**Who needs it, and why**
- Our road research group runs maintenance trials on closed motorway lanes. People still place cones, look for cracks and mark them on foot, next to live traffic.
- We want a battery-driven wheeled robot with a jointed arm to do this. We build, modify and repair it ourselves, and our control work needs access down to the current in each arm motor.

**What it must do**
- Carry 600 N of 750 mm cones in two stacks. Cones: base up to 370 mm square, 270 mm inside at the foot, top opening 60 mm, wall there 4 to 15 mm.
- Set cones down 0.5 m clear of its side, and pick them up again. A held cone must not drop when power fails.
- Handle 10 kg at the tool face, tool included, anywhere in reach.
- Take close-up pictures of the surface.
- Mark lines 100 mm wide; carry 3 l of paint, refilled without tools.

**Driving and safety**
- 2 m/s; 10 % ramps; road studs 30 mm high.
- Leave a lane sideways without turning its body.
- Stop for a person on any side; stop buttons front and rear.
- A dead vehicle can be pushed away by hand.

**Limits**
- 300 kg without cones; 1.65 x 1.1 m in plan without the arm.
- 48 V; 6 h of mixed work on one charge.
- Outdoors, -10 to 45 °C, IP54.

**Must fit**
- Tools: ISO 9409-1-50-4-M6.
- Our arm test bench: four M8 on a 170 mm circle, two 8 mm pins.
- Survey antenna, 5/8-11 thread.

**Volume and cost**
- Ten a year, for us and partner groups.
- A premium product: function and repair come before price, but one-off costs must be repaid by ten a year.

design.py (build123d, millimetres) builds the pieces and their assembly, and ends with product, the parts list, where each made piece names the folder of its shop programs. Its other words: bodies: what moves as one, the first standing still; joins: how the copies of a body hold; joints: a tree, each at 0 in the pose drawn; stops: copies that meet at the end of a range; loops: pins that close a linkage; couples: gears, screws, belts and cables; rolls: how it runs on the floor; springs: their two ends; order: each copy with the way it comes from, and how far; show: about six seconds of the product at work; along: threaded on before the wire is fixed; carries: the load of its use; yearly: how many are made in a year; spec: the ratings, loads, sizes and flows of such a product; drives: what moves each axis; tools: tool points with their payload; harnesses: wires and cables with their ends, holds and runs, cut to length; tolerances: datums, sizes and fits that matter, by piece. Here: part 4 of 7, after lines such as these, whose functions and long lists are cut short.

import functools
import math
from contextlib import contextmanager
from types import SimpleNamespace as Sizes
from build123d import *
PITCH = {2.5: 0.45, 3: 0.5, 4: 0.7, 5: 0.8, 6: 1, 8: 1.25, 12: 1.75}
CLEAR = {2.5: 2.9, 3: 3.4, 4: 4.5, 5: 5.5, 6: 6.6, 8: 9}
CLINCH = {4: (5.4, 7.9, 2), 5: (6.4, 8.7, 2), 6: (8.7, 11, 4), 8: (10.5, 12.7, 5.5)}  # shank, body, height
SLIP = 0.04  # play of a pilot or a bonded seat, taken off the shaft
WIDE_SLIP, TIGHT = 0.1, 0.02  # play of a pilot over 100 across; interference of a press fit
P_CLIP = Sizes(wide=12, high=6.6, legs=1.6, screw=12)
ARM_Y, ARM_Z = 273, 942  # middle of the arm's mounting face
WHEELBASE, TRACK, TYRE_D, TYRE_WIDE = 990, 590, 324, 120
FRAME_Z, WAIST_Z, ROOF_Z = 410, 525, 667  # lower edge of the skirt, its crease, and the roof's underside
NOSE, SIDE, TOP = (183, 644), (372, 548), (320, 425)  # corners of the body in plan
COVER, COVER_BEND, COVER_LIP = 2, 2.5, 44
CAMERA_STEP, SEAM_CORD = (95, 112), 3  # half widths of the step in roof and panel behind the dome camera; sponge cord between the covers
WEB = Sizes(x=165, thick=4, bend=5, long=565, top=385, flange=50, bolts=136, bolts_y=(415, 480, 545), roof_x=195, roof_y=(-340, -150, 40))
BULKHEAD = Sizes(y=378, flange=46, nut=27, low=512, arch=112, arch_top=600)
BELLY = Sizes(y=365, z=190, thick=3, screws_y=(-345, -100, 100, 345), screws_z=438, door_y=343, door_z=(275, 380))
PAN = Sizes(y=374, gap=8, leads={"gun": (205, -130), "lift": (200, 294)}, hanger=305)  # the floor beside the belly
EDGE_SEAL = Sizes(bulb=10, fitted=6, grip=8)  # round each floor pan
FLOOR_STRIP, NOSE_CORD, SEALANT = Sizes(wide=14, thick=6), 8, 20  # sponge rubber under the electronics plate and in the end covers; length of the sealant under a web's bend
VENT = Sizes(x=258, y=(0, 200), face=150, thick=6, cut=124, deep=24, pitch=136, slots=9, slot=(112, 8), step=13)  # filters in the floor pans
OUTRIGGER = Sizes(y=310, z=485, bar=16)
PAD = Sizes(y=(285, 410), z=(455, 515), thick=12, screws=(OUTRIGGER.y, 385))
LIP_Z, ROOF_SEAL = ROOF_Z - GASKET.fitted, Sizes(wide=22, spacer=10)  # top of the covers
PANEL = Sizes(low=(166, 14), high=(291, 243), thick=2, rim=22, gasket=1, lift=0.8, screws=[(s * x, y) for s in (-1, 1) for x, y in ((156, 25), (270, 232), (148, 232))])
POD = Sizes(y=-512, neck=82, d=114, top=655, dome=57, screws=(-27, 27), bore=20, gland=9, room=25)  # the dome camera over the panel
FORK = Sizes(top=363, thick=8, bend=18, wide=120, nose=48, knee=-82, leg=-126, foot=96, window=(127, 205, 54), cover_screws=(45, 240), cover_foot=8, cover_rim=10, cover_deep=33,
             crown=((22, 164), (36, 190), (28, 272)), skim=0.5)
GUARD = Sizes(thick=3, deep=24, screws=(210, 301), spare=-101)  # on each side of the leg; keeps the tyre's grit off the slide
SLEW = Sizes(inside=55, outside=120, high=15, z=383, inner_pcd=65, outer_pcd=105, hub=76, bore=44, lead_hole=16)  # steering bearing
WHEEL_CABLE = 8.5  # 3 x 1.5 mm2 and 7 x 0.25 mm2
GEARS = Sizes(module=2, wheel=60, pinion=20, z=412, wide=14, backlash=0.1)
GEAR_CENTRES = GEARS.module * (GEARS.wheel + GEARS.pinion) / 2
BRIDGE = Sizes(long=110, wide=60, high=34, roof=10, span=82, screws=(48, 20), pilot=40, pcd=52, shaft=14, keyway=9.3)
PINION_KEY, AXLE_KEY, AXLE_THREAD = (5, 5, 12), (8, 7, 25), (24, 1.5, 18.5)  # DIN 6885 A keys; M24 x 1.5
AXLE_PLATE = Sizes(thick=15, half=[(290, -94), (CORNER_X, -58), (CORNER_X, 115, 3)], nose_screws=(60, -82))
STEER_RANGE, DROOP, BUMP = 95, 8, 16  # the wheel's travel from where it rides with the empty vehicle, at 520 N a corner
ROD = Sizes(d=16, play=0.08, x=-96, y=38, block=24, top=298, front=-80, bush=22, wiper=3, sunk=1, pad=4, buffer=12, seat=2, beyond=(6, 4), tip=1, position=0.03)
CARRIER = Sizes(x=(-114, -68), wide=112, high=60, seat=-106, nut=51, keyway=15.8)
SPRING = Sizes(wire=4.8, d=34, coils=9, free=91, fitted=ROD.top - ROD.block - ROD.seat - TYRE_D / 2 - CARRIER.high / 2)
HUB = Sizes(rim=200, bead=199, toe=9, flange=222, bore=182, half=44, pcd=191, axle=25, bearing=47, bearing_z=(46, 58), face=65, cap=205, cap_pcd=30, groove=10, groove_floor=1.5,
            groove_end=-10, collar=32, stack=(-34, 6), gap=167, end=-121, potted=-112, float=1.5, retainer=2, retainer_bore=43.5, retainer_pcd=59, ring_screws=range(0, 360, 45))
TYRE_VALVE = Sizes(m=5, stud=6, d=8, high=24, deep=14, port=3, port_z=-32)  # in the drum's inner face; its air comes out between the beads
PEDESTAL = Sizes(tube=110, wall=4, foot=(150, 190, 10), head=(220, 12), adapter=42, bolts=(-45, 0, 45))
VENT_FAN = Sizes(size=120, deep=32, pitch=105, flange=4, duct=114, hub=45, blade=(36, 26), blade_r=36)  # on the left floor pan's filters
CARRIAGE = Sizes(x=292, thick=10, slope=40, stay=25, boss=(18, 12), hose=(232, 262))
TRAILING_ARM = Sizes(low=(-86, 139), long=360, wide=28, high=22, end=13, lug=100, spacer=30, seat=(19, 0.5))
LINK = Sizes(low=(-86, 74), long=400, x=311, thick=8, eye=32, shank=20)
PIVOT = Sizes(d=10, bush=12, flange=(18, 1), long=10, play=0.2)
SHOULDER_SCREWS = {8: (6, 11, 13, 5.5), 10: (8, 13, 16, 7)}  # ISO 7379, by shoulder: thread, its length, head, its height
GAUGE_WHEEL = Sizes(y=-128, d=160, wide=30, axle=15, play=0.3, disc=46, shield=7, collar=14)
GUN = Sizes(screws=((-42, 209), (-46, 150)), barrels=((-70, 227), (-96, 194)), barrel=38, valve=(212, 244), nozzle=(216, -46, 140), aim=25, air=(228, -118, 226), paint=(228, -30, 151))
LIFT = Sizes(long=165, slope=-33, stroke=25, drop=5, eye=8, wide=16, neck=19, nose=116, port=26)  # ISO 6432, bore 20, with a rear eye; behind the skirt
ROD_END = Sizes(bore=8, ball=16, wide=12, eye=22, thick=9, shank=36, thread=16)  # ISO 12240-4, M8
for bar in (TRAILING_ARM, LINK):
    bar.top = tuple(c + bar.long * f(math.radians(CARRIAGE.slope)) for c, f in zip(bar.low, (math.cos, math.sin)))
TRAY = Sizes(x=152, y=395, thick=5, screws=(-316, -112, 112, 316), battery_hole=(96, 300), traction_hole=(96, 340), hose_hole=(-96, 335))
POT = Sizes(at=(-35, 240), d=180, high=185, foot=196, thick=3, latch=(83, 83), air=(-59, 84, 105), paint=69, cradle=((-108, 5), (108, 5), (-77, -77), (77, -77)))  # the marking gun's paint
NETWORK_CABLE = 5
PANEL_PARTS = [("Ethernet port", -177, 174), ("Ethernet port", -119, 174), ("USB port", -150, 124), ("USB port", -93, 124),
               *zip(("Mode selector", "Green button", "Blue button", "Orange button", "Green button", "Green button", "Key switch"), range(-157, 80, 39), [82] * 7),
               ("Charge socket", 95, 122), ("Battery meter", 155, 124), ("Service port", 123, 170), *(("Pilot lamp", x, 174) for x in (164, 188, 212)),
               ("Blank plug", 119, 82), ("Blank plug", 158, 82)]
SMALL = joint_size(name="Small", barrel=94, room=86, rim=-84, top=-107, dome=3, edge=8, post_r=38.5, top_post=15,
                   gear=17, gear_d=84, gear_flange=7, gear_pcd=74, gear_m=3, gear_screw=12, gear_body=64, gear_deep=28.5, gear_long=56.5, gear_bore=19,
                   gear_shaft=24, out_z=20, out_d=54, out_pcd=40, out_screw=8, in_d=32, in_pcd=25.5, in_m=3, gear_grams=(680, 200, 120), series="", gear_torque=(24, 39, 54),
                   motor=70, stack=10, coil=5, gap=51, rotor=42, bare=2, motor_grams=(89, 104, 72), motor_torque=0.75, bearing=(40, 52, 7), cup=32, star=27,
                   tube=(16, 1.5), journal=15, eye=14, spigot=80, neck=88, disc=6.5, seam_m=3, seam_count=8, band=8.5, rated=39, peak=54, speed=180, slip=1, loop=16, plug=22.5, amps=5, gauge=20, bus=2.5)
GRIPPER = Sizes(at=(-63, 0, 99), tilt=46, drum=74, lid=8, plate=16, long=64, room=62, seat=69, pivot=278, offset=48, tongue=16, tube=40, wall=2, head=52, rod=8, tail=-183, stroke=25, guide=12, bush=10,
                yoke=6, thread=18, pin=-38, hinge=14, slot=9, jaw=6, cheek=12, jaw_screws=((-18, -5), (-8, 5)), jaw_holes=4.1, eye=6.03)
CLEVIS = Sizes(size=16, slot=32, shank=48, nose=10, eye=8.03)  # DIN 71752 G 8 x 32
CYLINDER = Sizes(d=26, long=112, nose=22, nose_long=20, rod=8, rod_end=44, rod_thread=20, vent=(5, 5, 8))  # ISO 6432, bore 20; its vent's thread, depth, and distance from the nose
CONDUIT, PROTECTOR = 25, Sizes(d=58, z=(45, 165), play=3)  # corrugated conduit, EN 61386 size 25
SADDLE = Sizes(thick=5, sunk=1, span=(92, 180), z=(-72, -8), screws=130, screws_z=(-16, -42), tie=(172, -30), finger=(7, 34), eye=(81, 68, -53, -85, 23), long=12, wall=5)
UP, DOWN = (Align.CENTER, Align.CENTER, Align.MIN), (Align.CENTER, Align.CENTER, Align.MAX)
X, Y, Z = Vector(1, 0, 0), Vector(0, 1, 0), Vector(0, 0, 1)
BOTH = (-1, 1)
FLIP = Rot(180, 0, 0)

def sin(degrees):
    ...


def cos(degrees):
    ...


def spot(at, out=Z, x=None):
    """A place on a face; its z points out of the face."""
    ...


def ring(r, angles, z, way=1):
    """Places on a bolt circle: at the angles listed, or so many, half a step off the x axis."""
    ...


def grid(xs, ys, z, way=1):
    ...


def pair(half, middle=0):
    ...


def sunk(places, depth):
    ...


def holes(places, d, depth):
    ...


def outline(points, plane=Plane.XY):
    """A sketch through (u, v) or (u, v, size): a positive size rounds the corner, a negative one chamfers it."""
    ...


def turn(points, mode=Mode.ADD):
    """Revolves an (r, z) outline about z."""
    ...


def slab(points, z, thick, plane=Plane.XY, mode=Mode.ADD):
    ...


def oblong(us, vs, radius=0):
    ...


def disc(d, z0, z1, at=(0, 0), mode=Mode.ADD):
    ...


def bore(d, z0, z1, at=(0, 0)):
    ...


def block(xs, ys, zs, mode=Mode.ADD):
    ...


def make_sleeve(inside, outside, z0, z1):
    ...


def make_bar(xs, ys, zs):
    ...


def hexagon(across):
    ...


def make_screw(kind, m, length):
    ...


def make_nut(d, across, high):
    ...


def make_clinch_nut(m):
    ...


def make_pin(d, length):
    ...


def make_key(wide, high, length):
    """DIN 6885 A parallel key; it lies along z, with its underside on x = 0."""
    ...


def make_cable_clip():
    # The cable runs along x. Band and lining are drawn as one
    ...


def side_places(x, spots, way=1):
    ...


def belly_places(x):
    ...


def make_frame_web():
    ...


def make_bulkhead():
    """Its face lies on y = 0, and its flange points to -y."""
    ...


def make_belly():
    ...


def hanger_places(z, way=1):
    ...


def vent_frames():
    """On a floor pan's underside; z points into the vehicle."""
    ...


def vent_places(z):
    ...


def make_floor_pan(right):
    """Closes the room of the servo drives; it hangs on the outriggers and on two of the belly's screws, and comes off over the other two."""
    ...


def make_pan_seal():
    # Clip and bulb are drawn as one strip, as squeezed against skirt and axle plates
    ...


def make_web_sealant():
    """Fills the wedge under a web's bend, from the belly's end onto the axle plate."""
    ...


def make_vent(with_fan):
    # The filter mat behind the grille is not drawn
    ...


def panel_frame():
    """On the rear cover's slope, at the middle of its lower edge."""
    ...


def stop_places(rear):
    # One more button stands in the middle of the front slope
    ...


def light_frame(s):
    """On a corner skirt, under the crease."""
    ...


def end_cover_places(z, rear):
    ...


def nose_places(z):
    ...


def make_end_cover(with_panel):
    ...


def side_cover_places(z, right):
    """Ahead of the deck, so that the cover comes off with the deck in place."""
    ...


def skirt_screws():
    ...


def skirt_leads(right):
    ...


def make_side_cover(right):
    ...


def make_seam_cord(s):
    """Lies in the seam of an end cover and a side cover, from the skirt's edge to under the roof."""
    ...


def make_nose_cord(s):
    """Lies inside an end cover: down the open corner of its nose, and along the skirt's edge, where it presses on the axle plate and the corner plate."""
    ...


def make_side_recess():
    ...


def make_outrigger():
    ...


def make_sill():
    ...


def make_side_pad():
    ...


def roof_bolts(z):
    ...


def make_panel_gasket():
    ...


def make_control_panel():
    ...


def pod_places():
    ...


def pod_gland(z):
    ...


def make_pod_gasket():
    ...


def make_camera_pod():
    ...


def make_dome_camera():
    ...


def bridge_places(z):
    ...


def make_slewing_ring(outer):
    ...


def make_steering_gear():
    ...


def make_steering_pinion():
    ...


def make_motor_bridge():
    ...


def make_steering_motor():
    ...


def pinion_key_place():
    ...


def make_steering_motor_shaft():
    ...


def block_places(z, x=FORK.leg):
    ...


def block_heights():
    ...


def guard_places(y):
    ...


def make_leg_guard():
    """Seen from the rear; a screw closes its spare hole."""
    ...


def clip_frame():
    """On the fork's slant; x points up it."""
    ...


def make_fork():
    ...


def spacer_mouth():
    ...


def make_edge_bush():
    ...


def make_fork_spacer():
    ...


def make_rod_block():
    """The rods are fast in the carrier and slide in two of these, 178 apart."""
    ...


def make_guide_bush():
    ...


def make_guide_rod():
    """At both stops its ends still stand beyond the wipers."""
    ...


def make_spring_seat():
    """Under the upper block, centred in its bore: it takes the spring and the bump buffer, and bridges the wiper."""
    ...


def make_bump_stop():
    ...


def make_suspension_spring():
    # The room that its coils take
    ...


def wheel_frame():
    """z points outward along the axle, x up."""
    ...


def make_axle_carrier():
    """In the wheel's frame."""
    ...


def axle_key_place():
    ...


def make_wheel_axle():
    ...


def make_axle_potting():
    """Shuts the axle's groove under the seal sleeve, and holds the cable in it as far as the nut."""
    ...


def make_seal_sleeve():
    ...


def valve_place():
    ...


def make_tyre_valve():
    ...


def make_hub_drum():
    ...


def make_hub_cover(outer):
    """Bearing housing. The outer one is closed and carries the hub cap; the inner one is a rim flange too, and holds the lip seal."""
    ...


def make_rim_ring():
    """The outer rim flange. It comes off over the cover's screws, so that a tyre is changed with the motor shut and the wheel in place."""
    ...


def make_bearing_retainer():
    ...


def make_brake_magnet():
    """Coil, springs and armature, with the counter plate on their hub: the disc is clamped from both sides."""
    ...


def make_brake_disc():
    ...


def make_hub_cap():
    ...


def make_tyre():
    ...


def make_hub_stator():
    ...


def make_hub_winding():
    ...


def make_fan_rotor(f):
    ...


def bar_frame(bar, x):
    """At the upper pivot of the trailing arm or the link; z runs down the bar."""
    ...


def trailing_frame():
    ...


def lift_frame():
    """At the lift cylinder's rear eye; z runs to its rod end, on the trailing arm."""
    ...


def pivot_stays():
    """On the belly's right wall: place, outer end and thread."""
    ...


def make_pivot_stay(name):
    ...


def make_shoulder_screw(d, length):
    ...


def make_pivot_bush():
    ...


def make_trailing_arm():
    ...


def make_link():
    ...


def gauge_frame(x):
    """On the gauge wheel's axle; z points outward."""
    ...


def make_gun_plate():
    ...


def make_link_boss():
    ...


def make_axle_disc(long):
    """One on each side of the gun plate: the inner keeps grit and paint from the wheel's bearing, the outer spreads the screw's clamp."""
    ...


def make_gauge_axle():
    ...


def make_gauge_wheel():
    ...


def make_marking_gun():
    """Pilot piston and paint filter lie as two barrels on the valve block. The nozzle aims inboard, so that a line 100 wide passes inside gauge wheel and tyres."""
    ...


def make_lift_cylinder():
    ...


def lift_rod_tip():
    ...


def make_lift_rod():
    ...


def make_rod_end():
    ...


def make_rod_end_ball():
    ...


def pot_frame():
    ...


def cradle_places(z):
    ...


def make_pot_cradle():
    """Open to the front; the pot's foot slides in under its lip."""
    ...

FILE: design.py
def make_rod_bush():
    g = GRIPPER
    with BuildPart() as bush:
        turn([(g.rod / 2 + 0.03, -6.5), (g.bush / 2, -6.5), (g.bush / 2, 0), (7.5, 0), (7.5, 1), (g.rod / 2 + 0.03, 1)])
    return bush.part


def cylinder_vent():
    return spot((0, CYLINDER.d / 2, -CYLINDER.vent[2]), Y)


def make_silencer():
    m, deep, _ = CYLINDER.vent
    with BuildPart() as silencer:
        turn([(0, 1 - deep), (m / 2, 1 - deep), (m / 2, 0), (3.8, 0), (3.8, 4), (3, 13, 1), (0, 13)])
        slab(hexagon(8), 0, 4)
    return silencer.part


def make_air_cylinder():
    c = CYLINDER
    with BuildPart() as barrel:
        turn([(0, -c.long), (c.d / 2 - 4, -c.long), (c.d / 2, 4 - c.long), (c.d / 2, 18 - c.long), (c.d / 2 - 2, 20 - c.long), (c.d / 2 - 2, -18), (c.d / 2, -16), (c.d / 2, 0),
              (c.nose / 2, 0), (c.nose / 2, c.nose_long), (c.rod / 2 + 0.05, c.nose_long), (c.rod / 2 + 0.05, -40), (10, -40), (10, -50 - GRIPPER.stroke), (0, -50 - GRIPPER.stroke)])
        disc(10, -c.long - 16, -c.long)  # push-in fitting
        holes([cylinder_vent()], *c.vent[:2])
    return barrel.part


def make_piston_rod():
    c, back = CYLINDER, -50 - GRIPPER.stroke
    with BuildPart() as piston:
        disc(19.9, back, back + 10)
        disc(c.rod, back, c.rod_end)
    return piston.part


def push_rod_end():
    return GRIPPER.pivot + GRIPPER.pin - CLEVIS.slot - 2


def make_push_rod():
    return make_sleeve(0, GRIPPER.rod, GRIPPER.tail, push_rod_end())


def make_gripper_tube():
    g = GRIPPER
    return make_sleeve(g.tube - 2 * g.wall, g.tube, g.seat, g.pivot - 53)


def make_yoke():
    g = GRIPPER
    with BuildPart() as yoke:
        slab(oblong((-9, g.offset + 9), pair(9), 8), 0, g.yoke)
        bore(g.rod + 0.1, 0, g.yoke)
        bore(CYLINDER.rod + 0.5, 0, g.yoke, (g.offset, 0))
    return yoke.part


def make_clevis():
    """Its pin lies on z = 0."""
    c, half = CLEVIS, CLEVIS.size / 2
    with BuildPart() as clevis:
        block(pair(half), pair(half), (-c.shank, c.nose))
        block(pair(half), pair(half / 2), (-c.slot, c.nose), Mode.SUBTRACT)
        bore(GRIPPER.rod, -c.shank, -c.slot)
        holes([spot((0, half, 0), Y)], c.eye, c.size)
    return clevis.part

def make_gripper_head():
    """The jaw's pivot lies on z = 0."""
    g, guide = GRIPPER, pair(CLEVIS.size / 2 + 0.25)
    with BuildPart() as head:
        turn([(0, -72), (g.tube / 2 + 2, -72), (g.tube / 2 + 2.5, -45, 20), (g.head / 2, -32, 8), (g.head / 2, -14, 4), (17, -10), (0, -10)])
        slab([(22, -24), (-24, -24), (-24, 4, 6), (-12, 12, 6), (22, 8, 8)], -g.cheek, 2 * g.cheek, Plane.XZ)
        bore(g.tube + 0.3, -72, -53)
        block(guide, guide, (-53, g.pin + g.stroke + CLEVIS.nose + 2), Mode.SUBTRACT)  # guides the clevis against the cam's side force
        block(pair(30), pair(g.jaw / 2), (-49, 20), Mode.SUBTRACT)
        slab([(30, -49), (-30, -49), (-30, -11), (-14, -11), (0, 3), (0, 20), (30, 20)], -g.jaw / 2 - 0.25, g.jaw + 0.5, Plane.XZ, Mode.SUBTRACT)  # play of the moving jaw
        holes([spot((g.hinge, g.cheek, 0), Y)], 6.2, 2 * g.cheek)
        holes([spot((0, g.head / 2, g.pin + g.stroke), Y)], g.rod + 2, g.head)  # way in for the clevis pin
        holes([spot((x, g.cheek, z), Y) for x, z in g.jaw_screws], g.jaw_holes, 2 * g.cheek)
    return head.part


def open_slot():
    """The cam slot's angle to the push rod when the jaw is open."""
    g, behind = GRIPPER, -GRIPPER.pin - GRIPPER.stroke
    beside = g.hinge * cos(g.slot) + g.pin * sin(g.slot)
    return math.degrees(math.atan2(g.hinge, behind) - math.asin(beside / math.hypot(g.hinge, behind)))


def make_moving_jaw():
    """Air opens it and the cylinder's spring shuts it. When it is shut the cam slot lies at 9 degrees and locks, so that a cone stays held without air."""
    g, long = GRIPPER, 24
    along = Pos(0, g.pin + g.stroke) * Rot(0, 0, 90 - open_slot()) * Pos(1 - long / 2, 0)
    finger = [(6, 7, 6), (24, 13, 10), (31, 38, 40), (27, 64, 60), (16, 99, 1), (19, 101, 1), (36, 66, 60), (43, 36, 60), (43, 0, 30), (47, -18, 3), (37, -18, 3), (28, -7, 6)]
    with BuildPart() as jaw:
        slab([*finger, (14, -11, 6), (2, -22), (-3, -10), (4, -4)], -g.jaw / 2, g.jaw)
        with BuildSketch():
            with Locations(along):
                SlotCenterToCenter(long, g.rod + 9)
        extrude(amount=g.jaw / 2, both=True)
        with BuildSketch():
            with Locations(along):
                SlotCenterToCenter(long, g.rod + 0.25)
            with Locations((g.hinge, 0)):
                Circle(g.eye / 2)
        extrude(amount=g.jaw, both=True, mode=Mode.SUBTRACT)
    return jaw.part


def make_fixed_jaw():
    g = GRIPPER
    with BuildPart() as jaw:
        slab([(-23, -10, 3), (-15, -10, 3), (-2, 3, 6), (5, 34, 40), (7, 66, 2), (1, 66, 2), (-3, 36, 40), (-10, 13, 10), (-23, 1, 4)], -g.jaw / 2, g.jaw)
        holes([Pos(*xy, g.jaw / 2) for xy in g.jaw_screws], g.jaw_holes, g.jaw)
    return jaw.part


def make_knob():
    with BuildPart() as knob:
        turn([(0, -8), (9, -8, 5), (9, 10, 2), (GRIPPER.rod / 2, 10), (GRIPPER.rod / 2, 0), (0, 0)])
    return knob.part


def protector_skin():
    """The ribbed sleeve that follows the upper arm's eye."""
    (z0, z1), r, inside = PROTECTOR.z, PROTECTOR.d / 2, CONDUIT / 2 + PROTECTOR.play
    grooves = [p for z in pair(14, (z0 + z1) / 2) for p in ((r, z - 2), (r - 2, z), (r, z + 2))]
    with BuildPart(mode=Mode.PRIVATE) as sleeve:
        turn([(inside, 10), (inside + 2, 10), (inside + 2, z0), (r, z0 + 16, 8), *grooves, (r, z1 - 12, 8), (r - 7, z1), (r - 9, z1), (inside, z0 + 10)])
    return sleeve.part


def make_conduit_holder(d, z, eye, along, protector=False):
    out = Vector(*eye[:2]).normalized()
    foot = out * (d / 2 + 8) + Z * z
    with BuildPart() as holder:
        disc(d + 5, z - 12, z + 12)
        with Locations(spot(out * (d / 2 - 4) + Z * z, out, Z)):
            Box(34, 34, 16, align=UP)
        with Locations(spot(foot, Vector(eye) - foot)):
            Cylinder(7, (Vector(eye) - foot).length, align=UP)
        lug = spot(out * (-d / 2 - 6) + Z * z, out.cross(Z), Z)
        with Locations(lug):  # the strap's lugs and screw
            Box(20, 12, 14)
            Cylinder(4, 22)
        if protector:
            add(spot(eye, along) * protector_skin())
        with Locations(spot(eye, along)):
            Cylinder(CONDUIT / 2 + 6, 26)
            Cylinder(CONDUIT / 2 + PROTECTOR.play * protector, 60, mode=Mode.SUBTRACT)
        bore(d, z - 20, z + PROTECTOR.z[1])
    return holder.part


def saddle_places(high=0):
    return [Rot(0, 0, SADDLE.screws) * spot((SMALL.barrel / 2 + high, 0, z), X) for z in SADDLE.screws_z]


def saddle_eye():
    """z points along the conduit, toward the forearm's loop."""
    angle, r, z, sideways, outward = SADDLE.eye
    return Rot(0, 0, angle) * Pos(r, 0, z) * Rot(sideways, outward, 0)


def saddle_finger():
    """z points outward, x toward the tool."""
    return Rot(0, 0, SADDLE.tie[0]) * spot((SMALL.barrel / 2 + SADDLE.thick, 0, SADDLE.tie[1]), X, Z)


def make_conduit_saddle():
    """Its slit eye springs onto the conduit's end; hose and cable are tied to its finger before they cross the last joint."""
    s, r = SADDLE, SMALL.barrel / 2
    root = (Rot(0, 0, s.span[0] + 9) * Pos(r, 0, s.eye[2])).position
    stem = saddle_eye().position - root
    with BuildPart() as saddle:
        revolve(Rot(0, 0, s.span[0]) * outline(oblong((r - 1, r + s.thick), s.z), Plane.XZ), Axis.Z, s.span[1] - s.span[0])
        with Locations(spot(root, stem)):
            Cylinder(5.5, stem.length, align=UP)
        with Locations(saddle_eye()):
            Cylinder(CONDUIT / 2 + s.wall, s.long)
            Cylinder(CONDUIT / 2, 4 * s.long, mode=Mode.SUBTRACT)
            Box(CONDUIT, 1.5, 2 * s.long, align=(Align.MIN, Align.CENTER, Align.CENTER), mode=Mode.SUBTRACT)
        with Locations(*sunk([saddle_finger()], 2)):
            Cylinder(s.finger[0] / 2, s.finger[1], align=UP)
        bore(2 * r, s.z[0] - s.long, 0)
        holes(saddle_places(s.thick), CLEAR[4], 2 * s.thick)
        holes(saddle_places(s.thick + 1), 9, 1 + s.sunk)
    return saddle.part


def make_tie_mount():
    with BuildPart() as mount:
        slab(oblong(pair(10), pair(10), 2), 0, 1.5)
        block(pair(5), pair(3), (0, 5))
        block(pair(2.6), pair(3), (1.5, 3.5), Mode.SUBTRACT)
    return mount.part


# ================================================================ The parts list, and where each copy goes
SHAPES, PIECES, PLACES, TOLERANCES, BODIES = {}, {}, {}, {}, {"chassis": []}
JOINS, JOINTS, COUPLES, DRIVES, STOPS, SPRINGS, LOOPS, HARNESSES, ORDER = ([] for _ in range(9))
BENCH = [ORDER]
ALU, SHEET, CAST, STEEL, STRONG_STEEL = "aluminium 6061-T6", "aluminium 5052-H32", "aluminium A356", "mild steel S235", "structural steel S355"
BLACK, RED, GREY, BLUE, NAVY = "#2b2d31 paint", "#b3262c paint", "#73777d paint", "#78aad6 plastic", "#1f2f66 paint"
BRIGHT, DARK, JET = "anodised aluminium", "#1c1d20 plastic", "#18191c paint"
HERE, GENERAL = Location(), "ISO 2768-mK"


def made(name, material, finish, maker, *sizes, **more):
    SHAPES[name] = functools.partial(maker, *sizes)
    PIECES[name] = {"folder": name.lower().replace(" ", "_"), "material": material, "finish": finish, **more}
    return name


def bought(name, sold_as, material, finish, grams, maker, *sizes, **more):
    SHAPES[name] = functools.partial(maker, *sizes)
    PIECES[name] = {k: v for k, v in {"bought": sold_as, "material": material, "finish": finish, "grams": grams, **more}.items() if v}
    return name


def close_fit(name, d, z, band, frame=HERE):
    """A seat about the z axis of a frame in the piece, held to an ISO band."""
    seats = TOLERANCES.setdefault(name, {"general": GENERAL, "features": []})["features"]
    seat = {"at": point(frame, -d / 2, 0, z), "size": band, "ra": 0.8}
    seats += [seat] * (seat not in seats)


def point(frame, x=0, y=0, z=0):
    return [round(v, 3) for v in (frame * Pos(x, y, z)).position]


def way(frame, v=Z):
    return [round(c, 6) for c in ((frame * Pos(Vector(v))).position - frame.position).normalized()]


def threads(places, m, depth, pitch=None, male=False):
    return [{"male": male, "d": m, "pitch": pitch or PITCH[m], "from": point(p), "to": point(p, z=-depth)} for p in places]


def put(name, place=HERE, body="chassis"):
    PLACES.setdefault(name, []).append(place)
    BODIES.setdefault(body, []).append(f"{name}-{len(PLACES[name])}")
    return BODIES[body][-1]


def step(copies, frame=HERE, side=Z, travel=60, **more):
    BENCH[-1].append({"put": copies, **({"from": way(frame, side), "travel": travel} if BENCH[-1] and not more else more)})
    return copies


def by_path(*moves):
    """The last step takes several straight moves, listed from its place outward."""
    BENCH[-1][-1] = {"put": BENCH[-1][-1]["put"], "path": list(moves)}


def fit(name, place=HERE, body="chassis", side=Z, travel=60, join=None, **more):
    """One copy in a step of its own; side is the way it comes from, in its own frame."""
    copy = step([put(name, place, body)], place, side, travel, **more)[0]
    if join:
        JOINS.append([copy, *join])
    return copy


@contextmanager
def group(name, frame=HERE, side=Z, travel=100):
    """What is fitted inside is built on the bench, and then goes in as one."""
    BENCH.append([])
    yield
    steps = BENCH.pop()
    BENCH[-1].append({"group": name, "steps": steps})
    step(["@" + name], frame, side, travel)


def fit_all(name, places, frame=HERE, body="chassis", travel=20, join=None):
    """Copies that each go in along their own z."""
    sides, copies = {}, []
    for p in places:
        copies.append(put(name, frame * p, body))
        sides.setdefault(tuple(way(frame * p)), []).append(copies[-1])
    for side, some in sides.items():
        step(some, HERE, side, travel)
    JOINS.extend([copy, *join] for copy in copies if join)
    return copies


def screws(kind, m, length, places, frame=HERE, body="chassis", travel=0):
    standard = {"Cap": "ISO4762", "Button": "ISO7380", "Countersunk": "ISO10642"}[kind]
    finish = "black zinc steel" if kind == "Countersunk" else "zinc steel"
    name = bought(f"{kind} screw M{m}x{length}, thread lock", f"{standard} M{m}x{length}", None, finish, None, make_screw, kind, m, length)
    return fit_all(name, places, frame, body, travel or length + 4)


def clinch_nuts(m, places, sheet, frame=HERE):
    """Nuts pressed into the far face of a sheet; the places lie on that face and look toward the screw's head."""
    own = m == 8 and {"material": "steel", "grams": 3, "threads": threads([spot((0, 0, CLINCH[m][2]))], m, CLINCH[m][2] + 0.9)}
    name = bought(f"Clinch nut M{m}", "self-clinching nut M8" if own else f"CLINCH M{m}", None, "zinc steel", None, make_clinch_nut, m)
    PIECES[name].update(own or {})
    fit_all(name, [p * FLIP for p in places], frame, travel=8, join=(sheet, "press"))  # the sheet flows into an undercut of the shank


def inserts(m, length, places, piece, frame=HERE, body="chassis"):
    name = bought(f"Insert M{m}x{length}", f"INSERT M{m}x{length}", None, "brass", None, make_sleeve, m, m + 1, -length, 0)
    fit_all(name, places, frame, body, length + 4, (piece, "press"))


def dowels(d, length, places, piece, frame=HERE, body="chassis", join="press"):
    return fit_all(bought(f"Dowel {d}x{length}", f"ISO2338 {d}x{length}", None, "stainless steel", None, make_pin, d, length), places, frame, body, length + 10, (piece, join))


def thin_nut():
    return bought("Thin nut M8, thread lock", "ISO4035 M8", None, "zinc steel", None, make_nut, 8, 13, 4)


def joint(name, kind, on, moves, frame, axis=Z, **more):
    JOINTS.append({"name": name, "type": kind, "on": on, "moves": moves, "at": point(frame), "axis": way(frame, axis), **more})


def copies(name):
    piece = SHAPES[name]()
    return [place * piece for place in PLACES[name]]


# ================================================================ Vehicle, from the frame out
ABOUT = Rot(0, 0, 180)
SCANNERS = {"scanner 1": HERE, "scanner 2": ABOUT}  # on opposite corners they see all round
CORNERS = {f"{end} {side}": Sizes(sx=sx, sy=sy, at=Pos(sx * TRACK / 2, sy * WHEELBASE / 2, 0) * Rot(0, 0, 90 - 90 * sx))
           for end, sy in (("rear", -1), ("front", 1)) for side, sx in (("left", -1), ("right", 1))}


def hub_cover(name, at, tag, outer):
    """With its bearing, whose outer ring turns under the load, and so is pressed in and shut in. The inner cover's bearing locates the wheel; the other floats on the axle."""
    h, wheel, front = HUB, f"wheel {tag}", HUB.bearing_z[0]
    with group(f"{name} {tag}", at, Z, 90):
        cover = fit(made(name, ALU, "#4a4d52 paint", make_hub_cover, outer), at, wheel)
        turning, _ = step([put(bought(f"Wheel bearing {race} ring", "BEARING 6005", None, "steel", None, make_sleeve, *sizes, 0, 12), at * Pos(0, 0, front), body)
                           for race, sizes, body in (("outer", (32.1, h.bearing), wheel), ("inner", (h.axle, 32), f"carrier {tag}"))], at, -Z, 30)
        JOINS.append([turning, cover, "press"])
        fit(made("Bearing retainer", "stainless steel 304", "stainless steel", make_bearing_retainer), at * Pos(0, 0, front - h.retainer), wheel, -Z, 20)
        screws("Button", 4, 8, ring(h.retainer_pcd / 2, 3, front - h.retainer, -1), at, wheel)
    screws("Button", 4, 16, ring(h.pcd / 2, 8, h.half + 7), at, wheel)
    close_fit(name, h.bearing - TIGHT, sum(h.bearing_z) / 2, "JS7")  # N7 on the bearing's size
    close_fit(name, h.bore - WIDE_SLIP, h.half - 1, "h8")
    return cover


def build_wheel(tag):
    c, h, wheel, carrier = CORNERS[tag], HUB, f"wheel {tag}", f"carrier {tag}"
    at = c.at * wheel_frame()
    kit = "outer-rotor brushless hub motor kit 182 x 40, 48 V, 500 W, 32 N m, with Hall encoder and 40 N m spring brake"
    drum = fit(made("Hub drum", ALU, BLACK, make_hub_drum), at, wheel)
    c.stator, magnets, *_ = step([
        put(bought("Hub stator", kit, "laminated silicon steel", "steel", 2700, make_hub_stator), at, carrier),
        put(bought("Hub magnet ring", kit, "steel ring with neodymium magnets", "nickel", 1180, make_sleeve, h.gap + 0.8, h.bore - SLIP, *h.stack), at, wheel),
        *(put(bought(f"Hub {name} end winding", kit, "copper", "copper", 330, make_hub_winding), at * p, carrier)
          for name, p in (("inner", Pos(0, 0, h.stack[0]) * FLIP), ("outer", Pos(0, 0, h.stack[1])))),
        put(bought("Hub brake magnet", kit, "steel", "zinc steel", 1350, make_brake_magnet), at, carrier),
        put(bought("Hub brake disc", kit, "aluminium with friction lining", "grey steel", 170, make_brake_disc), at, wheel)], at, Z, 100)
    JOINS.append([magnets, drum, "glue"])
    c.axle = fit(made("Wheel axle", "alloy steel 42CrMo4", "zinc steel", make_wheel_axle, threads=threads([spot((0, 0, h.end), -Z)], *AXLE_THREAD[::2], AXLE_THREAD[1], True)), at, carrier, Z, 180)
    c.potting = fit(bought("Axle potting", "silicone potting, poured round the cable", "silicone", "black rubber", None, make_axle_potting), at, carrier, join=(c.axle, "glue"), in_place="poured")
    hub_cover("Outer hub cover", at, tag, True)
    cover = hub_cover("Inner hub cover", at * FLIP, tag, False)
    # The tyre's beads are stretched onto the drum and seal on it; air pressure holds them against the flanges
    c.tyre = fit(bought("Tyre", "knobby tubeless pneumatic tyre 324 x 120, for a 200 rim", "rubber NR", "#232324 rubber", 2100, make_tyre), at, wheel, Z, 150, (drum, "press"))
    fit(bought("Tyre valve", "screw-in Schrader valve M5 with face seal and cap", "brass", "nickel", 8, make_tyre_valve, threads=threads([HERE], TYRE_VALVE.m, TYRE_VALVE.stud, male=True)),
        at * valve_place(), wheel, travel=20)
    fit(made("Rim ring", ALU, "#4a4d52 paint", make_rim_ring), at, wheel)
    screws("Button", 4, 20, ring(h.pcd / 2, h.ring_screws, h.half + 11), at, wheel)
    for s in BOTH:
        close_fit("Hub drum", h.bore, s * (h.half - 2), "H8")
        close_fit("Wheel axle", h.axle - SLIP / 2, s * sum(h.bearing_z) / 2, "js6")
    fit(bought("Hub lip seal", "radial shaft seal 30 x 42 x 7, with dust lip", "rubber NBR", "black rubber", 7, make_sleeve, 30, 42, h.bearing_z[1], h.face), at * FLIP, wheel, Z, 70, (cover, "press"))
    fit(made("Seal sleeve", "stainless steel 303", "stainless steel", make_seal_sleeve), at * FLIP, carrier, Z, 70)
    fit(bought("Axle key", "DIN 6885 A key 8 x 7 x 25", "steel", "steel", 10, make_key, *AXLE_KEY), at * axle_key_place(), carrier, X, 20, (c.axle, "press"))
    fit(made("Hub cap", SHEET, "#5d6066 paint", make_hub_cap), at * Pos(0, 0, h.face), wheel)
    screws("Button", 4, 8, ring(h.cap_pcd / 2, 6, h.face + 2), at, wheel)
    JOINTS.append({"name": wheel, "type": "hinge", "on": carrier, "moves": wheel, "at": point(at), "axis": [-1, 0, 0]})
    DRIVES.append({"joint": wheel, "by": [c.stator, magnets], "rated": 32, "peak": 75, "speed": 900, "brake": True})  # 2.56 N m an amp: at 12.5 A, and at the drive's 30 A


def rod_block(name, at, fork, side):
    r = ROD
    with group(name, at, side, 70):
        holder = fit(made("Rod block", ALU, JET, make_rod_block), at, fork)
        bush = bought("Guide bush", "sintered bronze bush 16 x 22 x 16", "sintered bronze", "bronze", 18.9, make_guide_bush)
        fit_all(bush, grid([r.x], pair(r.y), r.wiper + r.sunk - r.block / 2), at, fork, 30, (holder, "press"))
        wiper = bought("Rod wiper", f"rod wiper 16 x 22 x {r.wiper}, metal-cased", "rubber NBR", "black rubber", 1.5, make_sleeve, r.d - r.play, r.bush, -r.wiper, 0)
        fit_all(wiper, [p for s in BOTH for p in grid([r.x], pair(r.y), s * (r.block / 2 - r.sunk), s)], at, fork, 10, (holder, "press"))
    return holder


def slide_fits():
    """The rods' pitch and their distance from the fork agree in blocks and carrier to less than the rods' play."""
    r, c, back = ROD, CARRIER, FORK.leg + FORK.thick - FORK.skim
    bores = lambda places: [{"at": p, "size": "H7", "position": r.position, "ra": 0.8} for p in places]
    TOLERANCES["Rod block"] = {"general": GENERAL, "datums": [[back, 0, 0], [r.x, 0, r.block / 2]], "features": bores([r.x, y, 0] for y in pair(r.y))}
    TOLERANCES["Axle carrier"] = {"general": GENERAL, "datums": [[c.high / 2, 0, r.x], [c.high / 3, r.y, c.x[1]]], "features": bores([0, y, r.x] for y in pair(r.y))}
    low, high = ([back, r.y, z] for z in block_heights())
    TOLERANCES["Fork"] = {"general": GENERAL, "datums": [low], "features": [{"at": high, "place": r.position}]}
    close_fit("Guide rod", r.d - r.play, r.block, "h6")


def build_fork(tag):
    """The friction of bushes and wipers, an eighth of the wheel's load, damps the springs.
    The blocks find their place on the rods before their screws are tightened, and the rods' bond cures in that place."""
    c, fork, carrier = CORNERS[tag], f"fork {tag}", f"carrier {tag}"
    at, (low, high), top = c.at, block_heights(), TYRE_D / 2 + CARRIER.high / 2
    on_rods = lambda z: grid([ROD.x], pair(ROD.y), z)
    c.fork = fit(made("Fork", STRONG_STEEL, RED, make_fork), at, fork)
    clip = fit(bought("Cable clip", f"rubber-lined steel P-clip for M5, closed on {WHEEL_CABLE} mm", "steel", "zinc steel", 5.5, make_cable_clip), at * clip_frame(), fork)
    screws("Button", 5, 8, [Pos(0, P_CLIP.screw, P_CLIP.legs)], at * clip_frame(), fork)
    c.clip = {"by": clip, "at": point(at * clip_frame(), z=P_CLIP.high), "along": way(at * clip_frame(), X)}
    with group(f"springing {tag}", at, X, 180):
        slider = fit(made("Axle carrier", ALU, RED, make_axle_carrier), at * wheel_frame(), carrier)
        fit_all(made("Guide rod", "hardened shaft steel", "chrome", make_guide_rod), on_rods(low - ROD.block / 2 - BUMP - ROD.beyond[0]), at, carrier, 130, (slider, "glue"))
        pad = bought("Rebound washer", "rubber washer 17 x 30 x 4, 70 Shore A", "rubber NBR", "black rubber", None, make_sleeve, ROD.d + 1, 30, -ROD.pad, 0)
        pads = step([put(pad, at * p, carrier) for p in on_rods(top - CARRIER.high)], at, -Z)
        JOINS.extend([copy, slider, "glue"] for copy in pads)
        lower = rod_block(f"lower block {tag}", at * Pos(0, 0, low), fork, -Z)
        sleeves = fit_all(made("Bump stop", "acetal (POM)", DARK, make_bump_stop), on_rods(top), at, carrier, 130, (slider, "rests"))
        buffer = bought("Bump buffer", "rubber buffer ring 17 x 23 x 12, 90 Shore A", "rubber NBR", "black rubber", None, make_sleeve, ROD.d + 1, 23, -ROD.buffer, 0)
        buffers = [fit(buffer, at * p, carrier, Z, 70, (sleeve, "rests")) for p, sleeve in zip(on_rods(top + SPRING.fitted - BUMP), sleeves)]
        coils = fit_all(made("Suspension spring", "spring steel", BLACK, make_suspension_spring), on_rods(top), at, fork, 130)
        seats = fit_all(made("Spring seat", "stainless steel 303", "stainless steel", make_spring_seat), on_rods(high - ROD.block / 2), at, fork, 50)
        rod_block(f"upper block {tag}", at * Pos(0, 0, high), fork, Z)
    screws("Cap", 8, 25, block_places(low) + block_places(high), at, fork)
    for y, side in ((-FORK.wide / 2, Z), (FORK.wide / 2 + GUARD.thick, -Z)):
        fit(made("Leg guard", SHEET, BLACK, make_leg_guard), at * spot((0, y, 0), -Y, X), fork, side, 20)
    outside = FORK.wide / 2 + GUARD.thick
    screws("Button", 4, 10, guard_places(outside), at, fork)
    screws("Button", 4, 6, [spot((GUARD.spare, s * outside, GUARD.screws[0]), Y * s) for s in BOTH], at, fork)
    SPRINGS.extend({"copy": coil, "from": [carrier, point(at, ROD.x, y, top)], "to": [fork, point(at, ROD.x, y, top + SPRING.fitted)]} for coil, y in zip(coils, pair(ROD.y)))
    joint(f"steer {tag}", "hinge", "chassis", fork, at * Pos(0, 0, SLEW.z + SLEW.high / 2), range=pair(STEER_RANGE))
    joint(f"spring {tag}", "slide", fork, carrier, at * Pos(ROD.x, ROD.y, TYRE_D / 2), range=[-DROOP, BUMP])  # it droops only where the road falls away
    STOPS.extend([{"joint": f"spring {tag}", "at": -DROOP, "between": [pads[0], lower]}, {"joint": f"spring {tag}", "at": BUMP, "between": [buffers[0], seats[0]]}])


def build_corner(tag):
    c, s, fork, pinion_body = CORNERS[tag], SLEW, f"fork {tag}", f"pinion {tag}"
    at, bearing = c.at, "crossed roller slewing ring 55 x 120 x 15 with bolt holes, sealed, static 29.5 kN"
    step([put(bought("Steering bearing outer ring", bearing, "bearing steel", "ground steel", 600, make_slewing_ring, True), at),
          put(bought("Steering bearing inner ring", bearing, "bearing steel", "ground steel", 369, make_slewing_ring, False,
                     threads=threads(ring(s.inner_pcd / 2, 8, s.z + s.high), 5, s.high)), at, fork)], at, -Z)
    screws("Cap", 5, 20, ring(s.outer_pcd / 2, 8, s.z + 5.4, -1), at)
    with group(f"steering gear {tag}", at):
        gear, web = fit(made("Steering gear", "steel C45", "blackened steel", make_steering_gear), at, fork), at * Pos(0, 0, GEARS.z + 4)
        c.gland = cable_gland(WHEEL_CABLE, web, fork)
        gland_nut(web * Pos(0, 0, -3) * FLIP, fork)
    screws("Cap", 5, 25, ring(s.inner_pcd / 2, 8, GEARS.z + 4), at, fork)
    foot = Pos(c.sx * TRACK / 2, c.sy * (WHEELBASE / 2 - GEAR_CENTRES), FRAME_Z)
    c.motor_at = foot * Pos(0, 0, BRIDGE.high) * Rot(0, 0, 90 * c.sy)
    shaft_at, servo = c.motor_at * Rot(0, 0, 180 / GEARS.pinion), "brushless servo motor 48 V 100 W with planetary gearbox 50 to 1, 13 N m, absolute encoder"
    with group(f"steering drive {tag}"):
        fit(made("Motor bridge", ALU, "aluminium", make_motor_bridge), foot)
        c.motor, shaft = step([put(bought("Steering motor", servo, "aluminium", BLACK, 1500, make_steering_motor, threads=threads(ring(BRIDGE.pcd / 2, 4, 0, -1), 5, 9)), c.motor_at),
                               put(bought("Steering motor shaft", servo, "steel", "steel", 90, make_steering_motor_shaft), shaft_at, pinion_body)])
        screws("Cap", 5, 16, ring(BRIDGE.pcd / 2, 4, -BRIDGE.roof, -1), c.motor_at)
        fit(bought("Pinion key", "DIN 6885 A key 5 x 5 x 12", "steel", "steel", 2, make_key, *PINION_KEY), shaft_at * pinion_key_place(), pinion_body, X, 10, (shaft, "press"))
        pinion = fit(made("Steering pinion", "alloy steel 42CrMo4", "blackened steel", make_steering_pinion), shaft_at * Pos(0, 0, -FRAME_Z - BRIDGE.high), pinion_body, -Z, 30, (shaft, "glue"))
    screws("Cap", 5, 45, bridge_places(BRIDGE.high), foot)
    with group(f"fork spacer {tag}", at, -Z):
        spacer = fit(made("Fork spacer", ALU, JET, make_fork_spacer), at, fork)
        fit(bought("Edge bush", "nylon cable bush 13.5 x 16 x 18, flared", "PA6", DARK, None, make_edge_bush), at * spacer_mouth(), fork, Z, 25, (spacer, "glue"))
    with group(fork, at, -Z):
        build_fork(tag)
    screws("Cap", 5, 35, ring(s.inner_pcd / 2, 8, FORK.top - FORK.thick, -1), at, fork)
    with group(f"wheel {tag}", at, X, 200):
        build_wheel(tag)
    fit(bought("Axle nut, thread lock", "ISO4035 M24x1.5", None, "zinc steel", None, make_nut, 24, 36, 12), at * wheel_frame() * Pos(0, 0, CARRIER.seat) * FLIP, f"carrier {tag}")
    joint(pinion_body, "hinge", "chassis", pinion_body, c.motor_at)
    COUPLES.append({"follows": pinion_body, "drive": f"steer {tag}", "ratio": -GEARS.wheel / GEARS.pinion, "between": [pinion, gear]})
    DRIVES.append({"joint": f"steer {tag}", "by": [c.motor, shaft], "rated": 36, "peak": 90, "speed": 120})


def build_frame():
    # TIG fillet welds; the nuts are pressed in after coating
    walls = [Pos(0, BULKHEAD.y, 0), Pos(0, 2 * ARM_Y - BULKHEAD.y, 0) * ABOUT, Pos(0, -BULKHEAD.y, 0) * ABOUT]
    webs = [fit(made("Frame web", SHEET, BLACK, make_frame_web))]
    bulkheads = step([put(made("Bulkhead", SHEET, BLACK, make_bulkhead), p) for p in walls], HERE, -X)
    webs.append(fit("Frame web", ABOUT, side=X))
    JOINS.extend([b, w, "weld"] for b in bulkheads for w in webs)
    for web, turned in zip(webs, (HERE, ABOUT)):
        clinch_nuts(6, belly_places(WEB.x - WEB.thick), web, turned)
        clinch_nuts(5, grid([WEB.bolts], TRAY.screws, FRAME_Z), web, turned)
        clinch_nuts(6, [p for p in roof_bolts(ROOF_Z - WEB.thick) if (p.position.X > 0) == (turned is HERE)], web)
    for bulkhead, p in zip(bulkheads, walls):
        clinch_nuts(8, grid(PEDESTAL.bolts, [-BULKHEAD.nut], ROOF_Z - WEB.thick), bulkhead, p)
    for turned in (HERE, ABOUT):
        places = [spot((WEB.x, y, OUTRIGGER.z), X, Z) for y in pair(OUTRIGGER.y)]
        fit_all(made("Outrigger", ALU, "aluminium", make_outrigger), places, turned)
        screws("Cap", 6, 16, [p * FLIP for p in sunk(places, WEB.thick)], turned)


def build_belly():
    x = WEB.x + BELLY.thick
    with group("belly", HERE, -Z):
        belly = fit(made("Belly", SHEET, BLACK, make_belly))
        clinch_nuts(5, [*cradle_places(-BELLY.thick), Pos(*POT.latch, -BELLY.thick)], belly, pot_frame())
        fit(made("Pot cradle", "PETG", DARK, make_pot_cradle), pot_frame())
        screws("Button", 5, 16, cradle_places(9), pot_frame())
        for name, (yz, *_) in pivot_stays().items():
            fit(made(name, ALU, BLACK, make_pivot_stay, name), side_places(x, [yz])[0])
            screws("Cap", 8, 20, side_places(WEB.x, [yz], -1))
        grommets(BELLY.thick, side_places(x, [CARRIAGE.hose]))
        fit_battery()
    for turned in (HERE, ABOUT):
        screws("Button", 6, 12, belly_places(x)[::3], turned)


def shoulder_screw(d, length, x, yz, body="chassis"):
    m, thread, *_ = SHOULDER_SCREWS[d]
    name = bought(f"Shoulder screw {d}x{length}, thread lock", f"shoulder screw {d} x {length}, M{m}, ISO 7379, 12.9", "alloy steel 12.9", "black zinc steel", None, make_shoulder_screw, d, length,
                  threads=threads([HERE], m, thread, male=True))
    fit(name, spot((x, *yz), X), body, travel=length + thread + 4)


def pivot_bushes(places, frame, body, bar):
    name = bought("Pivot bush", "flanged plain bush 10 x 12 x 10, flange 18, plastic", "PA6", DARK, None, make_pivot_bush)
    fit_all(name, places, frame, body, 15, (bar, "press"))


def build_gun_carriage(body):
    c, w, inner = CARRIAGE, GAUGE_WHEEL, CARRIAGE.x - CARRIAGE.thick
    plate = fit(made("Gun plate", STEEL, BLACK, make_gun_plate), HERE, body)
    fit(made("Link boss", STEEL, BLACK, make_link_boss), spot((c.x, *LINK.low), X), body, join=(plate, "weld"))
    fit(bought("Marking gun", "airless line marking gun with filter and flat-fan nozzle, 0.7 l/min of paint at 4 bar, needle lifted by a closed pilot piston and shut by a spring", "aluminium", "aluminium", 680,
               make_marking_gun, threads=threads(side_places(inner, GUN.screws), 6, 11)), HERE, body, -X)
    screws("Cap", 6, 20, side_places(c.x, GUN.screws[:1]), HERE, body)
    screws("Countersunk", 6, 20, side_places(c.x, GUN.screws[1:]), HERE, body)
    hub = gauge_frame(inner - w.shield - w.play - w.wide / 2)
    with group("gauge wheel", HERE, -Z, 120):
        fit(made("Gauge axle", "stainless steel 303", "stainless steel", make_gauge_axle), gauge_frame(inner - w.shield), body)
        fit(bought("Gauge wheel", f"wheel {w.d} x {w.wide}, solid rubber tyre on a nylon centre, plain bore {w.axle}, 80 kg", "rubber", "black rubber", 380, make_gauge_wheel), hub, "gauge wheel")
        fit(made("Hub shield", ALU, "aluminium", make_axle_disc, w.shield), gauge_frame(inner) * FLIP, body, -Z)
    fit(made("Axle collar", ALU, "aluminium", make_axle_disc, w.collar), gauge_frame(c.x), body)
    screws("Cap", 8, 45, [gauge_frame(c.x + w.collar)], HERE, body)
    return hub


def build_marking_unit():
    """Vented, the unit rests on its gauge wheel, which follows the road 14 down and 60 up. Air lifts it by those 60 for travel, for crabbing and for turning on the spot:
    170 N on a lever of 96 give 16 N m, against 9 N m of weight."""
    c, a, k, r, carriage = CARRIAGE, TRAILING_ARM, LINK, ROD_END, "gun carriage"
    arm_at, link_at, lift_at = trailing_frame(), bar_frame(k, k.x + PIVOT.play / 2 + PIVOT.flange[1]), lift_frame()
    ball, cylinder = lift_at * spot((0, 0, LIFT.long), -X), "single-acting air cylinder ISO 6432, bore 20, stroke 25, 6 bar, spring return, rear eye, filtered vent"
    with group("marking unit", HERE, X, 150):
        arm = fit(made("Trailing arm", ALU, JET, make_trailing_arm), arm_at, "trailing arm")
        pivot_bushes([spot((x, 0, z), out) for x, out in ((-a.wide / 2, -X), (a.wide / 2 - a.seat[1], X)) for z in (0, a.long)], arm_at, "trailing arm", arm)
        fit(bought("Rod end spacer", f"aluminium spacer 8.4 x 16 x {a.spacer}", "aluminium", "aluminium", None, make_sleeve, 8.4, 16, -a.spacer, 0), ball * Pos(0, 0, -r.wide / 2), "trailing arm")
        with group("lift cylinder", HERE, -X, 40):
            barrel, piston = step([put(bought("Lift cylinder", cylinder, "stainless steel", "stainless steel", 140, make_lift_cylinder), lift_at, "lift cylinder"),
                                   put(bought("Lift rod", cylinder, "stainless steel", "steel", 45, make_lift_rod, threads=threads([Pos(0, 0, lift_rod_tip())], 8, CYLINDER.rod_thread, male=True)), lift_at, "lift rod")])
            fit(thin_nut(), lift_at * Pos(0, 0, LIFT.long - r.shank - 4), "lift rod")
            sold_as = "rod end ISO 12240-4 series K, female M8, bore 8, maintenance-free"
            step([put(bought("Rod end", sold_as, "zinc steel", "zinc steel", 32.7, make_rod_end, threads=threads([Pos(0, 0, -r.shank) * FLIP], r.bore, r.thread)), lift_at * Pos(0, 0, LIFT.long), "lift rod"),
                  put(bought("Rod end ball", sold_as, "bearing steel", "chrome", 10.3, make_rod_end_ball), ball, "trailing arm")], lift_at)
        screws("Cap", 8, 60, [ball * Pos(0, 0, r.wide / 2)], HERE, "trailing arm")
        with group(carriage, HERE, -X):
            hub = build_gun_carriage(carriage)
        shoulder_screw(PIVOT.d, 30, c.x, a.low, carriage)
    shoulder_screw(PIVOT.d, 30, c.x, a.top)
    eye, seat, _ = pivot_stays()["Cylinder stay"]
    shoulder_screw(LIFT.eye, LIFT.wide, seat, eye)
    with group("link", HERE, X):
        link = fit(made("Link", SHEET, "#45484d paint", make_link), link_at, "link")
        pivot_bushes([spot((0, 0, z), -X) for z in (0, k.long)], link_at, "link", link)
    shoulder_screw(PIVOT.d, PIVOT.long, k.x, k.top)
    shoulder_screw(PIVOT.d, PIVOT.long, k.x, k.low, carriage)
    joint("trailing arm", "hinge", "chassis", "trailing arm", arm_at, X)
    joint(carriage, "hinge", "trailing arm", carriage, arm_at * Pos(0, 0, a.long), X)
    joint("gauge wheel", "hinge", carriage, "gauge wheel", hub)
    joint("link", "hinge", "chassis", "link", link_at * Pos(k.thick / 2, 0), X)
    joint("lift cylinder", "hinge", "chassis", "lift cylinder", lift_at, X)
    joint("marker lift", "slide", "lift cylinder", "lift rod", lift_at * Pos(0, 0, LIFT.nose), range=[-LIFT.drop, LIFT.stroke - LIFT.drop])
    LOOPS.extend([{"between": ["link", carriage], "at": point(link_at, k.thick / 2, 0, k.long), "axis": list(X)}, {"between": ["lift rod", "trailing arm"], "at": point(ball), "axis": list(X)}])
    STOPS.extend({"joint": "marker lift", "at": end, "between": [piston, barrel]} for end in JOINTS[-1]["range"])
    DRIVES.append({"joint": "marker lift", "by": [barrel, piston], "rated": 160, "peak": 170, "speed": 50})

def build_floor():
    """Two fans on the left blow 85 m3/h through the drives' rooms and the webs' windows, and out through two filters on the right, away from their intake.
    The 190 W that the bay loses warm its air by 4 K, and with full sun on the covers by 8 K."""
    x, fan = WEB.x + BELLY.thick, f"filter fan {VENT.face} for a {VENT.cut} cut-out, 24 V 5 W, IP54, 43 m3/h with its outlet filter"
    for name, turned in (("Right floor pan", HERE), ("Left floor pan", ABOUT)):
        for y in pair(BELLY.y + SEALANT / 2):
            fit(bought("Web sealant", "silicone sealant, from the cartridge", "silicone", "black rubber", None, make_web_sealant), turned * Pos(0, y, FRAME_Z),
                join=(f"Frame web-{1 + (turned is ABOUT)}", "glue"), in_place="poured")
        with group(name, turned, X, 210):
            pan = fit(made(name, SHEET, BLACK, make_floor_pan, turned is HERE), turned)
            clinch_nuts(4, [at * p for at in vent_frames() for p in vent_places(COVER)], pan, turned)
            fit(bought("Pan seal", f"edge seal for {COVER} mm sheet with a sponge bulb of {EDGE_SEAL.bulb}, 1160 long", "foam", "black rubber", 70, make_pan_seal), turned, side=X, travel=210, join=(pan, "glue"))
            for at in (turned * frame for frame in vent_frames()):
                if turned is HERE:
                    fit(bought("Outlet filter", f"outlet filter {VENT.face} for a {VENT.cut} cut-out, IP54", "ABS", DARK, 140, make_vent, False), at, side=-Z)
                else:
                    step([put(bought("Filter fan", fan, "ABS", DARK, 290, make_vent, True), at),
                          put(bought("Filter fan rotor", fan, "PBT", DARK, 90, make_fan_rotor, VENT_FAN), at * Pos(0, 0, VENT.deep))], at, -Z, 70)
                screws("Button", 4, 12, vent_places(-VENT.thick), at)
        screws("Button", 6, 16, belly_places(x + COVER)[1:3], turned)
        drop = OUTRIGGER.z - OUTRIGGER.bar / 2 - FRAME_Z - COVER
        for place in hanger_places(FRAME_Z + COVER):
            fit(bought("Pan spacer", f"aluminium spacer 5.5 x 12 x {drop:g}", "aluminium", "aluminium", 16, make_sleeve, CLEAR[5], 12, 0, drop), turned * place, side=X, travel=80)
        screws("Cap", 5, 80, hanger_places(FRAME_Z, -1), turned)
    grommets(COVER, [Pos(*xy, FRAME_Z + COVER) for xy in PAN.leads.values()])


def build_covers():
    for name, turned in (("Rear cover", HERE), ("Front cover", ABOUT)):
        with group(name, turned, -Y, 260):
            cover = fit(made(name, SHEET, BLACK, make_end_cover, turned is HERE), turned)
            clinch_nuts(5, end_cover_places(LIP_Z - COVER, turned is HERE) + nose_places(FRAME_Z + COVER), cover, turned)
            strip = bought("Status light", "LED strip in silicone, 24 V 2 W, 180 long, self-adhesive", "polyurethane", "#3a3fd8 plastic", 4, make_bar, pair(90), pair(3.5), (0, 2.5))
            fit_all(strip, [light_frame(s) for s in BOTH], turned, join=(cover, "glue"))
            for side, s in (("Left", -1), ("Right", 1)):
                fit(bought(f"{side} seam cord", f"sponge rubber cord {SEAM_CORD}, 355 long", "foam", "black rubber", None, make_seam_cord, s), turned, side=X * s, travel=20, join=(cover, "glue"))
                fit(bought(f"{side} nose cord", f"sponge rubber cord {NOSE_CORD}, 320 long", "foam", "black rubber", None, make_nose_cord, s), turned, side=(-s, 2, 1), travel=20, join=(cover, "glue"))
            for place in stop_places(turned is HERE):
                fit(bought("Stop disc", "yellow backing disc 52 for a stop button", "PVC", "#e8c818 plastic", 2, make_sleeve, 22.3, 52, 0, 1), turned * place)
                panel_fitting("Emergency stop button", turned * place * Pos(0, 0, 1), COVER + 1)
            if turned is HERE:
                build_panel(cover)
        screws("Cap", 5, 20, nose_places(FRAME_Z - AXLE_PLATE.thick), turned)
    for name, turned in (("Right cover", HERE), ("Left cover", ABOUT)):
        with group(name, turned, X):  # TIG welds: the recess is welded tight from inside, the sill is stitched
            cover = fit(made(name, SHEET, BLACK, make_side_cover, turned is HERE), turned)
            fit(made("Side recess", SHEET, BLACK, make_side_recess), turned, side=-Z, travel=200, join=(cover, "weld"))
            fit(made("Sill", ALU, "#3d4045 paint", make_sill), turned * Pos(SIDE[0], 0, FRAME_Z + 4), side=X, join=(cover, "weld"))
            clinch_nuts(5, side_cover_places(LIP_Z - COVER, turned is HERE), cover, turned)
            grommets(COVER, side_places(SIDE[0], skirt_leads(turned is HERE)), turned)
        screws("Button", 5, 10, skirt_screws(), turned)
        for s in BOTH:
            fit(made("Side pad", "acetal (POM)", DARK, make_side_pad), turned * spot((SIDE[0], s * sum(PAD.screws) / 2, OUTRIGGER.z), X, Y * s))
        screws("Button", 5, 16, side_places(SIDE[0] + PAD.thick - 5, [(s * y, OUTRIGGER.z) for s in BOTH for y in PAD.screws]), turned)


def build_panel(cover):
    at = panel_frame() * Pos(0, 0, PANEL.lift)
    clinch_nuts(4, [Pos(*xy, -COVER) for xy in PANEL.screws], cover, panel_frame())
    fit(made("Panel gasket", "rubber EPDM", "black rubber", make_panel_gasket), panel_frame(), join=(cover, "glue"))
    with group("panel", at):
        panel = fit(made("Control panel", SHEET, "#c9ced6 paint", make_control_panel), at)
        TIES["gland", "dome"] = cable_gland(NETWORK_CABLE, at * pod_gland(0) * FLIP)
        gland_nut(at * pod_gland(PANEL.thick))
        fit(made("Pod gasket", "rubber EPDM", "black rubber", make_pod_gasket), at * Pos(0, 0, PANEL.thick), join=(panel, "glue"))
        for kind, x, y in PANEL_PARTS:
            panel_fitting(kind, at * Pos(x, y, PANEL.thick), PANEL.thick)
        with group("camera"):
            pod = fit(made("Camera pod", "PA12", DARK, make_camera_pod), Pos(0, POD.y, 0))
            inserts(4, 6, pod_places(), pod, at * Pos(0, 0, PANEL.thick + PANEL.lift))
            fit(bought("Dome camera", "pan-tilt-zoom dome camera, power over Ethernet, 6 W", "polycarbonate", "#17181b plastic", 420, make_dome_camera,
                       threads=threads(grid([0], pair(26), 0, -1), 4, 10)), Pos(0, POD.y, POD.top))
            screws("Cap", 4, 16, grid([0], pair(26, POD.y), POD.top - 8, -1))
        screws("Cap", 4, 8, pod_places(), at)
    screws("Button", 4, 8, [Pos(*xy, PANEL.thick) for xy in PANEL.screws], at)
